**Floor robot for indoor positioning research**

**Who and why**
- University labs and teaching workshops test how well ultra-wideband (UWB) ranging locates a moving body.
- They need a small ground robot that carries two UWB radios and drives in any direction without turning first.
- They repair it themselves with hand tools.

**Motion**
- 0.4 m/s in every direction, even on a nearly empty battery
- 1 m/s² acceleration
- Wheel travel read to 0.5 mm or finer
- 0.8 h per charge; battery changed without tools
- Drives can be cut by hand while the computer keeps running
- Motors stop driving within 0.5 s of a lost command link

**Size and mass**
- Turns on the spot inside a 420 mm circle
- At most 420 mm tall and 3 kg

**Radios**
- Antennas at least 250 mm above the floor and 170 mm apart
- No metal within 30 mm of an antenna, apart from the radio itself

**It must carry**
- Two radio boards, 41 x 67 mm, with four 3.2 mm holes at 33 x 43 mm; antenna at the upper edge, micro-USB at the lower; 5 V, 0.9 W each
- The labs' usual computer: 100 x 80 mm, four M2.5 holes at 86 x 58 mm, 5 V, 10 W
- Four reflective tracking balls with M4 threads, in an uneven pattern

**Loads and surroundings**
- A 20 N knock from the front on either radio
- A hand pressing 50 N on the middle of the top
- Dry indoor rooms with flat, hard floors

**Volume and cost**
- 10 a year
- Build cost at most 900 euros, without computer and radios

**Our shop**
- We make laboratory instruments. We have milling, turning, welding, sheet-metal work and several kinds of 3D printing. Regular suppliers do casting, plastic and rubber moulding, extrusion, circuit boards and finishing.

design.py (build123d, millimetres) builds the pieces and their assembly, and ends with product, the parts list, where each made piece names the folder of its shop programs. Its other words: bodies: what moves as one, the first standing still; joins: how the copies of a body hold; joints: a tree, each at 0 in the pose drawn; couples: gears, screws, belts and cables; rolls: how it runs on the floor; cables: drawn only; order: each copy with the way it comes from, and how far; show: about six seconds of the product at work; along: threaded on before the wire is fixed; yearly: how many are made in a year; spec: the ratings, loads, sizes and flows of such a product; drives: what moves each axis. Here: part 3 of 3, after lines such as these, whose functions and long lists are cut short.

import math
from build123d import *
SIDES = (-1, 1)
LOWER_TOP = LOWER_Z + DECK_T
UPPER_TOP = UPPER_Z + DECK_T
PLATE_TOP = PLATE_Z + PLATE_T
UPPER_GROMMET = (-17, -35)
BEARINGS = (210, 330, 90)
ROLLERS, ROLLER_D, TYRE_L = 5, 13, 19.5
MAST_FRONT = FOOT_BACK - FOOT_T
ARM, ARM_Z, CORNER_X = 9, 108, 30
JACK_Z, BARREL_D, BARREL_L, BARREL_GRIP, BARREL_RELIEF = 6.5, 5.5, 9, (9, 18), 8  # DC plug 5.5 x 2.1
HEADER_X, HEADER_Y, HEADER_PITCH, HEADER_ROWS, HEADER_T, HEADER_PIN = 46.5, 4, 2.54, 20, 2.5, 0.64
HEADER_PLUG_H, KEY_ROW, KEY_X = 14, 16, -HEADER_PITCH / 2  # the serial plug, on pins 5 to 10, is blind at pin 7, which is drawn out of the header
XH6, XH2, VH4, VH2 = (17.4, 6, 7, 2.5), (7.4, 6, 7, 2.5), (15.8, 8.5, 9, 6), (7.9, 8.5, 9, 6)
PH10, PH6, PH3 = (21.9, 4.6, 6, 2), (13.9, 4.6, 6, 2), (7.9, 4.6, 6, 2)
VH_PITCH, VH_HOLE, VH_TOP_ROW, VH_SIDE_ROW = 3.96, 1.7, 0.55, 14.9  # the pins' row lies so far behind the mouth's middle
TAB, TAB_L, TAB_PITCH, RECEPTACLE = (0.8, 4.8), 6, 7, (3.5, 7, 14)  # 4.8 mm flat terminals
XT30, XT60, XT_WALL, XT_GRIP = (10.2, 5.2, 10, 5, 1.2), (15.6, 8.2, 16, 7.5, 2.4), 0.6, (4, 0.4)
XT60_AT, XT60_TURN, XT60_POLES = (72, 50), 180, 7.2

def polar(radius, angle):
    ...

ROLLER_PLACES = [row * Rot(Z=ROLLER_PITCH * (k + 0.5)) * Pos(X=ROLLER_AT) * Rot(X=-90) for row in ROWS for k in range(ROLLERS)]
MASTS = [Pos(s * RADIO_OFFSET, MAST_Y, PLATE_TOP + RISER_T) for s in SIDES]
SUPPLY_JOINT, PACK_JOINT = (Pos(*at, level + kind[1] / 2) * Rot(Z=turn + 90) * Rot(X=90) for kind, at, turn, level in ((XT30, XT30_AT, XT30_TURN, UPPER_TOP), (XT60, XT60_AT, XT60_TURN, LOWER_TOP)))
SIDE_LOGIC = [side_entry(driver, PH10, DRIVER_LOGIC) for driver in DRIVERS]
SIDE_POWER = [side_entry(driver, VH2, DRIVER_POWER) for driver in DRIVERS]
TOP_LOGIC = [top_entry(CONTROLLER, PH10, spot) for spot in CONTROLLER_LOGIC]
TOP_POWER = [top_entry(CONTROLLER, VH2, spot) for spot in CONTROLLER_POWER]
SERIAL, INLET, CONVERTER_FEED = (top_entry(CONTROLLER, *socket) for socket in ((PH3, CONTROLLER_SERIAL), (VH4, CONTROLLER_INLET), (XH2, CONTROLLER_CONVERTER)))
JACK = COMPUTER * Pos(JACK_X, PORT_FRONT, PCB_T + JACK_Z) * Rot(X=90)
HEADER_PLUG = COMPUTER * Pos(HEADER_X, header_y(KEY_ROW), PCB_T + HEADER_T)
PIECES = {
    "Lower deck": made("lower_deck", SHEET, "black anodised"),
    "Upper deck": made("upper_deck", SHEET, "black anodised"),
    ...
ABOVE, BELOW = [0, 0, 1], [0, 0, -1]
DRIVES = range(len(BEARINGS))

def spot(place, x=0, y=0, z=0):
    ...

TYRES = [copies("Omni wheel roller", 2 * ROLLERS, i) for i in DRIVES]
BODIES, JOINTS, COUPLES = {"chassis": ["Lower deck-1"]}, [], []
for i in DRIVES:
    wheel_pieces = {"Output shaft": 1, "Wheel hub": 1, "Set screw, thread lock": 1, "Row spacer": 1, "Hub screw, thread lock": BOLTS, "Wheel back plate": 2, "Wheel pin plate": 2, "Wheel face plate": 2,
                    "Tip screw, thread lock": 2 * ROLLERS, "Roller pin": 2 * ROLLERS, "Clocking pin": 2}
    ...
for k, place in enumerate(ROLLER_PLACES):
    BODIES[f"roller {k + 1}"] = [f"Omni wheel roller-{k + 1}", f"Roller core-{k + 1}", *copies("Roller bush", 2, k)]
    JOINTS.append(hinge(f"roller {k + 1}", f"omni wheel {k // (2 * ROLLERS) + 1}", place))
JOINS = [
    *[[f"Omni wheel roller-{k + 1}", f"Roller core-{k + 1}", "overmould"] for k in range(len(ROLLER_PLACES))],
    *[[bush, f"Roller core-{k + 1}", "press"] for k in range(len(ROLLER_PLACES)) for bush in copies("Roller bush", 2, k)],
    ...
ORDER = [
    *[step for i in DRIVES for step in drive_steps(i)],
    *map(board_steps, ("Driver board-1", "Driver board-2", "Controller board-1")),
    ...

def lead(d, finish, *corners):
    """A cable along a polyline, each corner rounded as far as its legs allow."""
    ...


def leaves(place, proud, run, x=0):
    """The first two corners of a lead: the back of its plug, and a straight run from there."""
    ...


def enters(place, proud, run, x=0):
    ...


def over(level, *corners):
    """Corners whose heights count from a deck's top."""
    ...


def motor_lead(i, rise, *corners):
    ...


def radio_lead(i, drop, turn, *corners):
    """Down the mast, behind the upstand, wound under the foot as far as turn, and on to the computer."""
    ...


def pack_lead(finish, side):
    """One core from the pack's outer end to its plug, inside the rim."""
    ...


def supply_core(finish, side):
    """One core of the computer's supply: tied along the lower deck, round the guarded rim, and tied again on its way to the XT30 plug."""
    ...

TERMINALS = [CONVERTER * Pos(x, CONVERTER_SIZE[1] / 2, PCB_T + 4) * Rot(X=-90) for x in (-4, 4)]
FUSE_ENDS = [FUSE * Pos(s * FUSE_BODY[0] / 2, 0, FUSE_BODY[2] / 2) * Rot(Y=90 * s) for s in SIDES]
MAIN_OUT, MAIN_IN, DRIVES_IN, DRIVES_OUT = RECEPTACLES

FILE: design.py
# Rails
#   11.1 V (12.6 full), 8 A peak: pack (2.2 Ah, taken out to be charged), XT60 plug, 10 A fuse beside that plug, main switch, rail plug. From there:
#     computer rail, 2.5 A: 3 A fuse on the controller, converter;
#     drive rail, 5.4 A: out of the rail plug to the drive switch and back, both drivers.
#   5 V, 5 A at most: converter, XT30 plug, the computer's barrel jack; the computer feeds both radios (0.2 A each) and the wireless adapter by USB.
#   3.3 V, 0.2 A: step-down on the controller, for the microcontroller and, through the logic leads, the three encoders.
#   Cores: 1 mm2 up to the rail plug and on the 5 V rail, 0.5 mm2 to drivers and converter, 0.2 mm2 in the motor, logic and serial leads.
# Motors 1 and 2 hang on the lower driver and motor 3 on the upper one, by six-core leads that also carry the encoders.
# Each bridge holds its current to 1.8 A, under the 2 A of the motor's plug, and a resettable 0.75 A fuse opens on a wheel that stays jammed.
# The encoders go on through the logic leads to three timers of the controller, which reports to the computer by the serial lead.
# There is no brake and no stop button. The red drive switch at the rear rim cuts the drives and leaves the computer running; the gearboxes' drag then stops the robot.
# The operator steers and stops it over the wireless adapter, and after 0.3 s without a command the controller shorts the motors.
CABLES = [
    motor_lead(0, 17.5, (-35, -41, 17.5), (-55, -49, 14)),
    motor_lead(1, 14, (33, -52, 14)),
    motor_lead(2, 18, (-32, -22, 15), (-54.5, -52, 24)),
    pack_lead("red rubber", -1),
    pack_lead("black rubber", 1),
    lead(2, "red rubber", *leaves(PACK_JOINT, XT60[2], 4, -XT60_POLES / 2), *enters(FUSE_ENDS[1], 0, 4)),
    lead(2, "red rubber", *leaves(FUSE_ENDS[0], 0, 12), *over(LOWER_TOP, (9, 38, 19)), *enters(MAIN_IN, RECEPTACLE[2], 28)),
    lead(2, "red rubber", *leaves(MAIN_OUT, RECEPTACLE[2], 24), *over(LOWER_TOP, (-10, 36, 34), (-40, 36, 36)), *enters(INLET, VH4[3], 14, -1.5 * VH_PITCH)),
    lead(2, "red rubber", *leaves(DRIVES_IN, RECEPTACLE[2], 12), *over(LOWER_TOP, (0, 62, 34), (-38, 66, 36)), *enters(INLET, VH4[3], 14, -0.5 * VH_PITCH)),
    lead(2, "red rubber", *leaves(DRIVES_OUT, RECEPTACLE[2], 14), *over(LOWER_TOP, (-10, 58, 28)), *enters(INLET, VH4[3], 11, 0.5 * VH_PITCH)),
    lead(2, "black rubber", *leaves(PACK_JOINT, XT60[2], 24, XT60_POLES / 2), *over(LOWER_TOP, (8, 46, 4), (-22, 52, 29)), *enters(INLET, VH4[3], 7.5, 1.5 * VH_PITCH)),
    lead(3, "red rubber", *leaves(TOP_POWER[0], VH2[3], 15.2), *over(LOWER_TOP, (-42, -18, 36), (-20, -21, 22)), *enters(SIDE_POWER[0], VH2[3], 26)),
    lead(3, "red rubber", *leaves(TOP_POWER[1], VH2[3], 11), *over(LOWER_TOP, (-35, -5, 33), (-13, -15, 26)), *enters(SIDE_POWER[1], VH2[3], 24)),
    lead(3, "red rubber", *leaves(CONVERTER_FEED, XH2[3], 12), *over(LOWER_TOP, (-50, -20, 28), (-10, -28, 18), (41, -26, 15)), *enters(TERMINALS[0], 0, 10)),
    supply_core("#c8601c rubber", -1),
    supply_core("black rubber", 1),
    lead(3.5, "black rubber", *leaves(SUPPLY_JOINT, XT30[2], 13), *over(UPPER_TOP, (-12, -102, 2), (-18, -74, 2), (-35, -46, 2), (-34, -5, 6)), *enters(JACK, BARREL_GRIP[1] + BARREL_RELIEF, 20)),
    lead(3, "grey rubber", *leaves(TOP_LOGIC[0], PH10[3], 11), *over(LOWER_TOP, (-68, -30, 27), (-44, -31, 9)), *enters(SIDE_LOGIC[0], PH10[3], 20)),
    lead(3, "grey rubber", *leaves(TOP_LOGIC[1], PH10[3], 17), *over(LOWER_TOP, (-60, -30, 28)), *enters(SIDE_LOGIC[1], PH10[3], 14)),
    lead(2, "white rubber", *leaves(HEADER_PLUG * Pos(Y=-1.3), HEADER_PLUG_H, 8.5, -KEY_X), *over(UPPER_TOP, (56, -24, 31), (35, -46, 18), (14, -47, 14), (*UPPER_GROMMET, 10), (*UPPER_GROMMET, -8), (-30, -14, -4), (-58, -4, -4)),
         *enters(SERIAL, PH3[3], 18, 1)),
    lead(1.5, "black rubber", *leaves(HEADER_PLUG * Pos(Y=HEADER_PITCH), HEADER_PLUG_H, 9, -KEY_X), *over(UPPER_TOP, (68, -28, 28), (44, -40, 13), (26, -50, 3), (10, -62, 1), (-14, -56, 6), (-17, -38, 12), (-17, -38, -8), (-32, -17, -4), (-62, -7, -4)),
         *enters(SERIAL, PH3[3], 18, -2)),
    radio_lead(0, [(-6, 13, 46), (26, 13, 28), (26, 33, 14)], 361, (-72, 46, 1.3), (-95, 52, 1.3), (-116.5, 38, 3), (-116.5, 38, -17), (-96, 22, -17)),
    radio_lead(1, [(-2, 13, 36), (26, 12, 10), (26, 33, 9)], 586, (96, -36.5, 1.3), (115, -47.5, 3.5), (113, -49.5, -18), (62, -62, -19), (10, -74, -22), (-30, -50, -22)),
]


def travel(distance, seconds):
    """A straight run along x. The wheels follow the floor; what is left along each axle spins that wheel's rollers."""
    slip = [math.degrees(distance * polar(1, b)[0] / (ROLLER_D / 2)) for b in BEARINGS]
    rollers = {f"roller {k + 1}": round(slip[k // (2 * ROLLERS)] * SIDES[k // ROLLERS % 2]) for k in range(len(ROLLER_PLACES))}
    return {"move": {"roll": distance, **rollers}, "seconds": seconds}


product = {
    "name": "Three-wheel omni research robot with two UWB radios",
    "yearly": 10,
    "pieces": PIECES,
    "bodies": BODIES,
    "joins": JOINS,
    "joints": JOINTS,
    "couples": COUPLES,
    "drives": [{"joint": f"omni wheel {i + 1}", "by": [f"Motor can-{i + 1}", f"Motor rotor-{i + 1}"], "rated": 0.2, "peak": 0.6, "speed": 1100} for i in DRIVES],
    "rolls": {"along": [1, 0, 0], "wheels": [[f"omni wheel {i + 1}", *TYRES[i]] for i in DRIVES]},
    "cables": CABLES,
    "order": ORDER,
    "show": [travel(400, 2), travel(-200, 2.5), travel(0, 1.5)],
    "spec": {
        "grams": 2400, "volts": 11.1, "watts": 22, "run_hours": 0.8,  # mass, power and running time are estimates
        "loads": [
            {"on": "Mast head-1", "newtons": 20, "way": [0, 1, 0], "at": spot(MASTS[0], 0, MAST_FRONT, ARM_Z + ARM / 2)},  # a knock at the radio
            {"on": "Top plate-1", "newtons": 50, "way": BELOW, "at": [0, 0, PLATE_TOP]},  # a hand that leans on the plate
        ],
    },
}
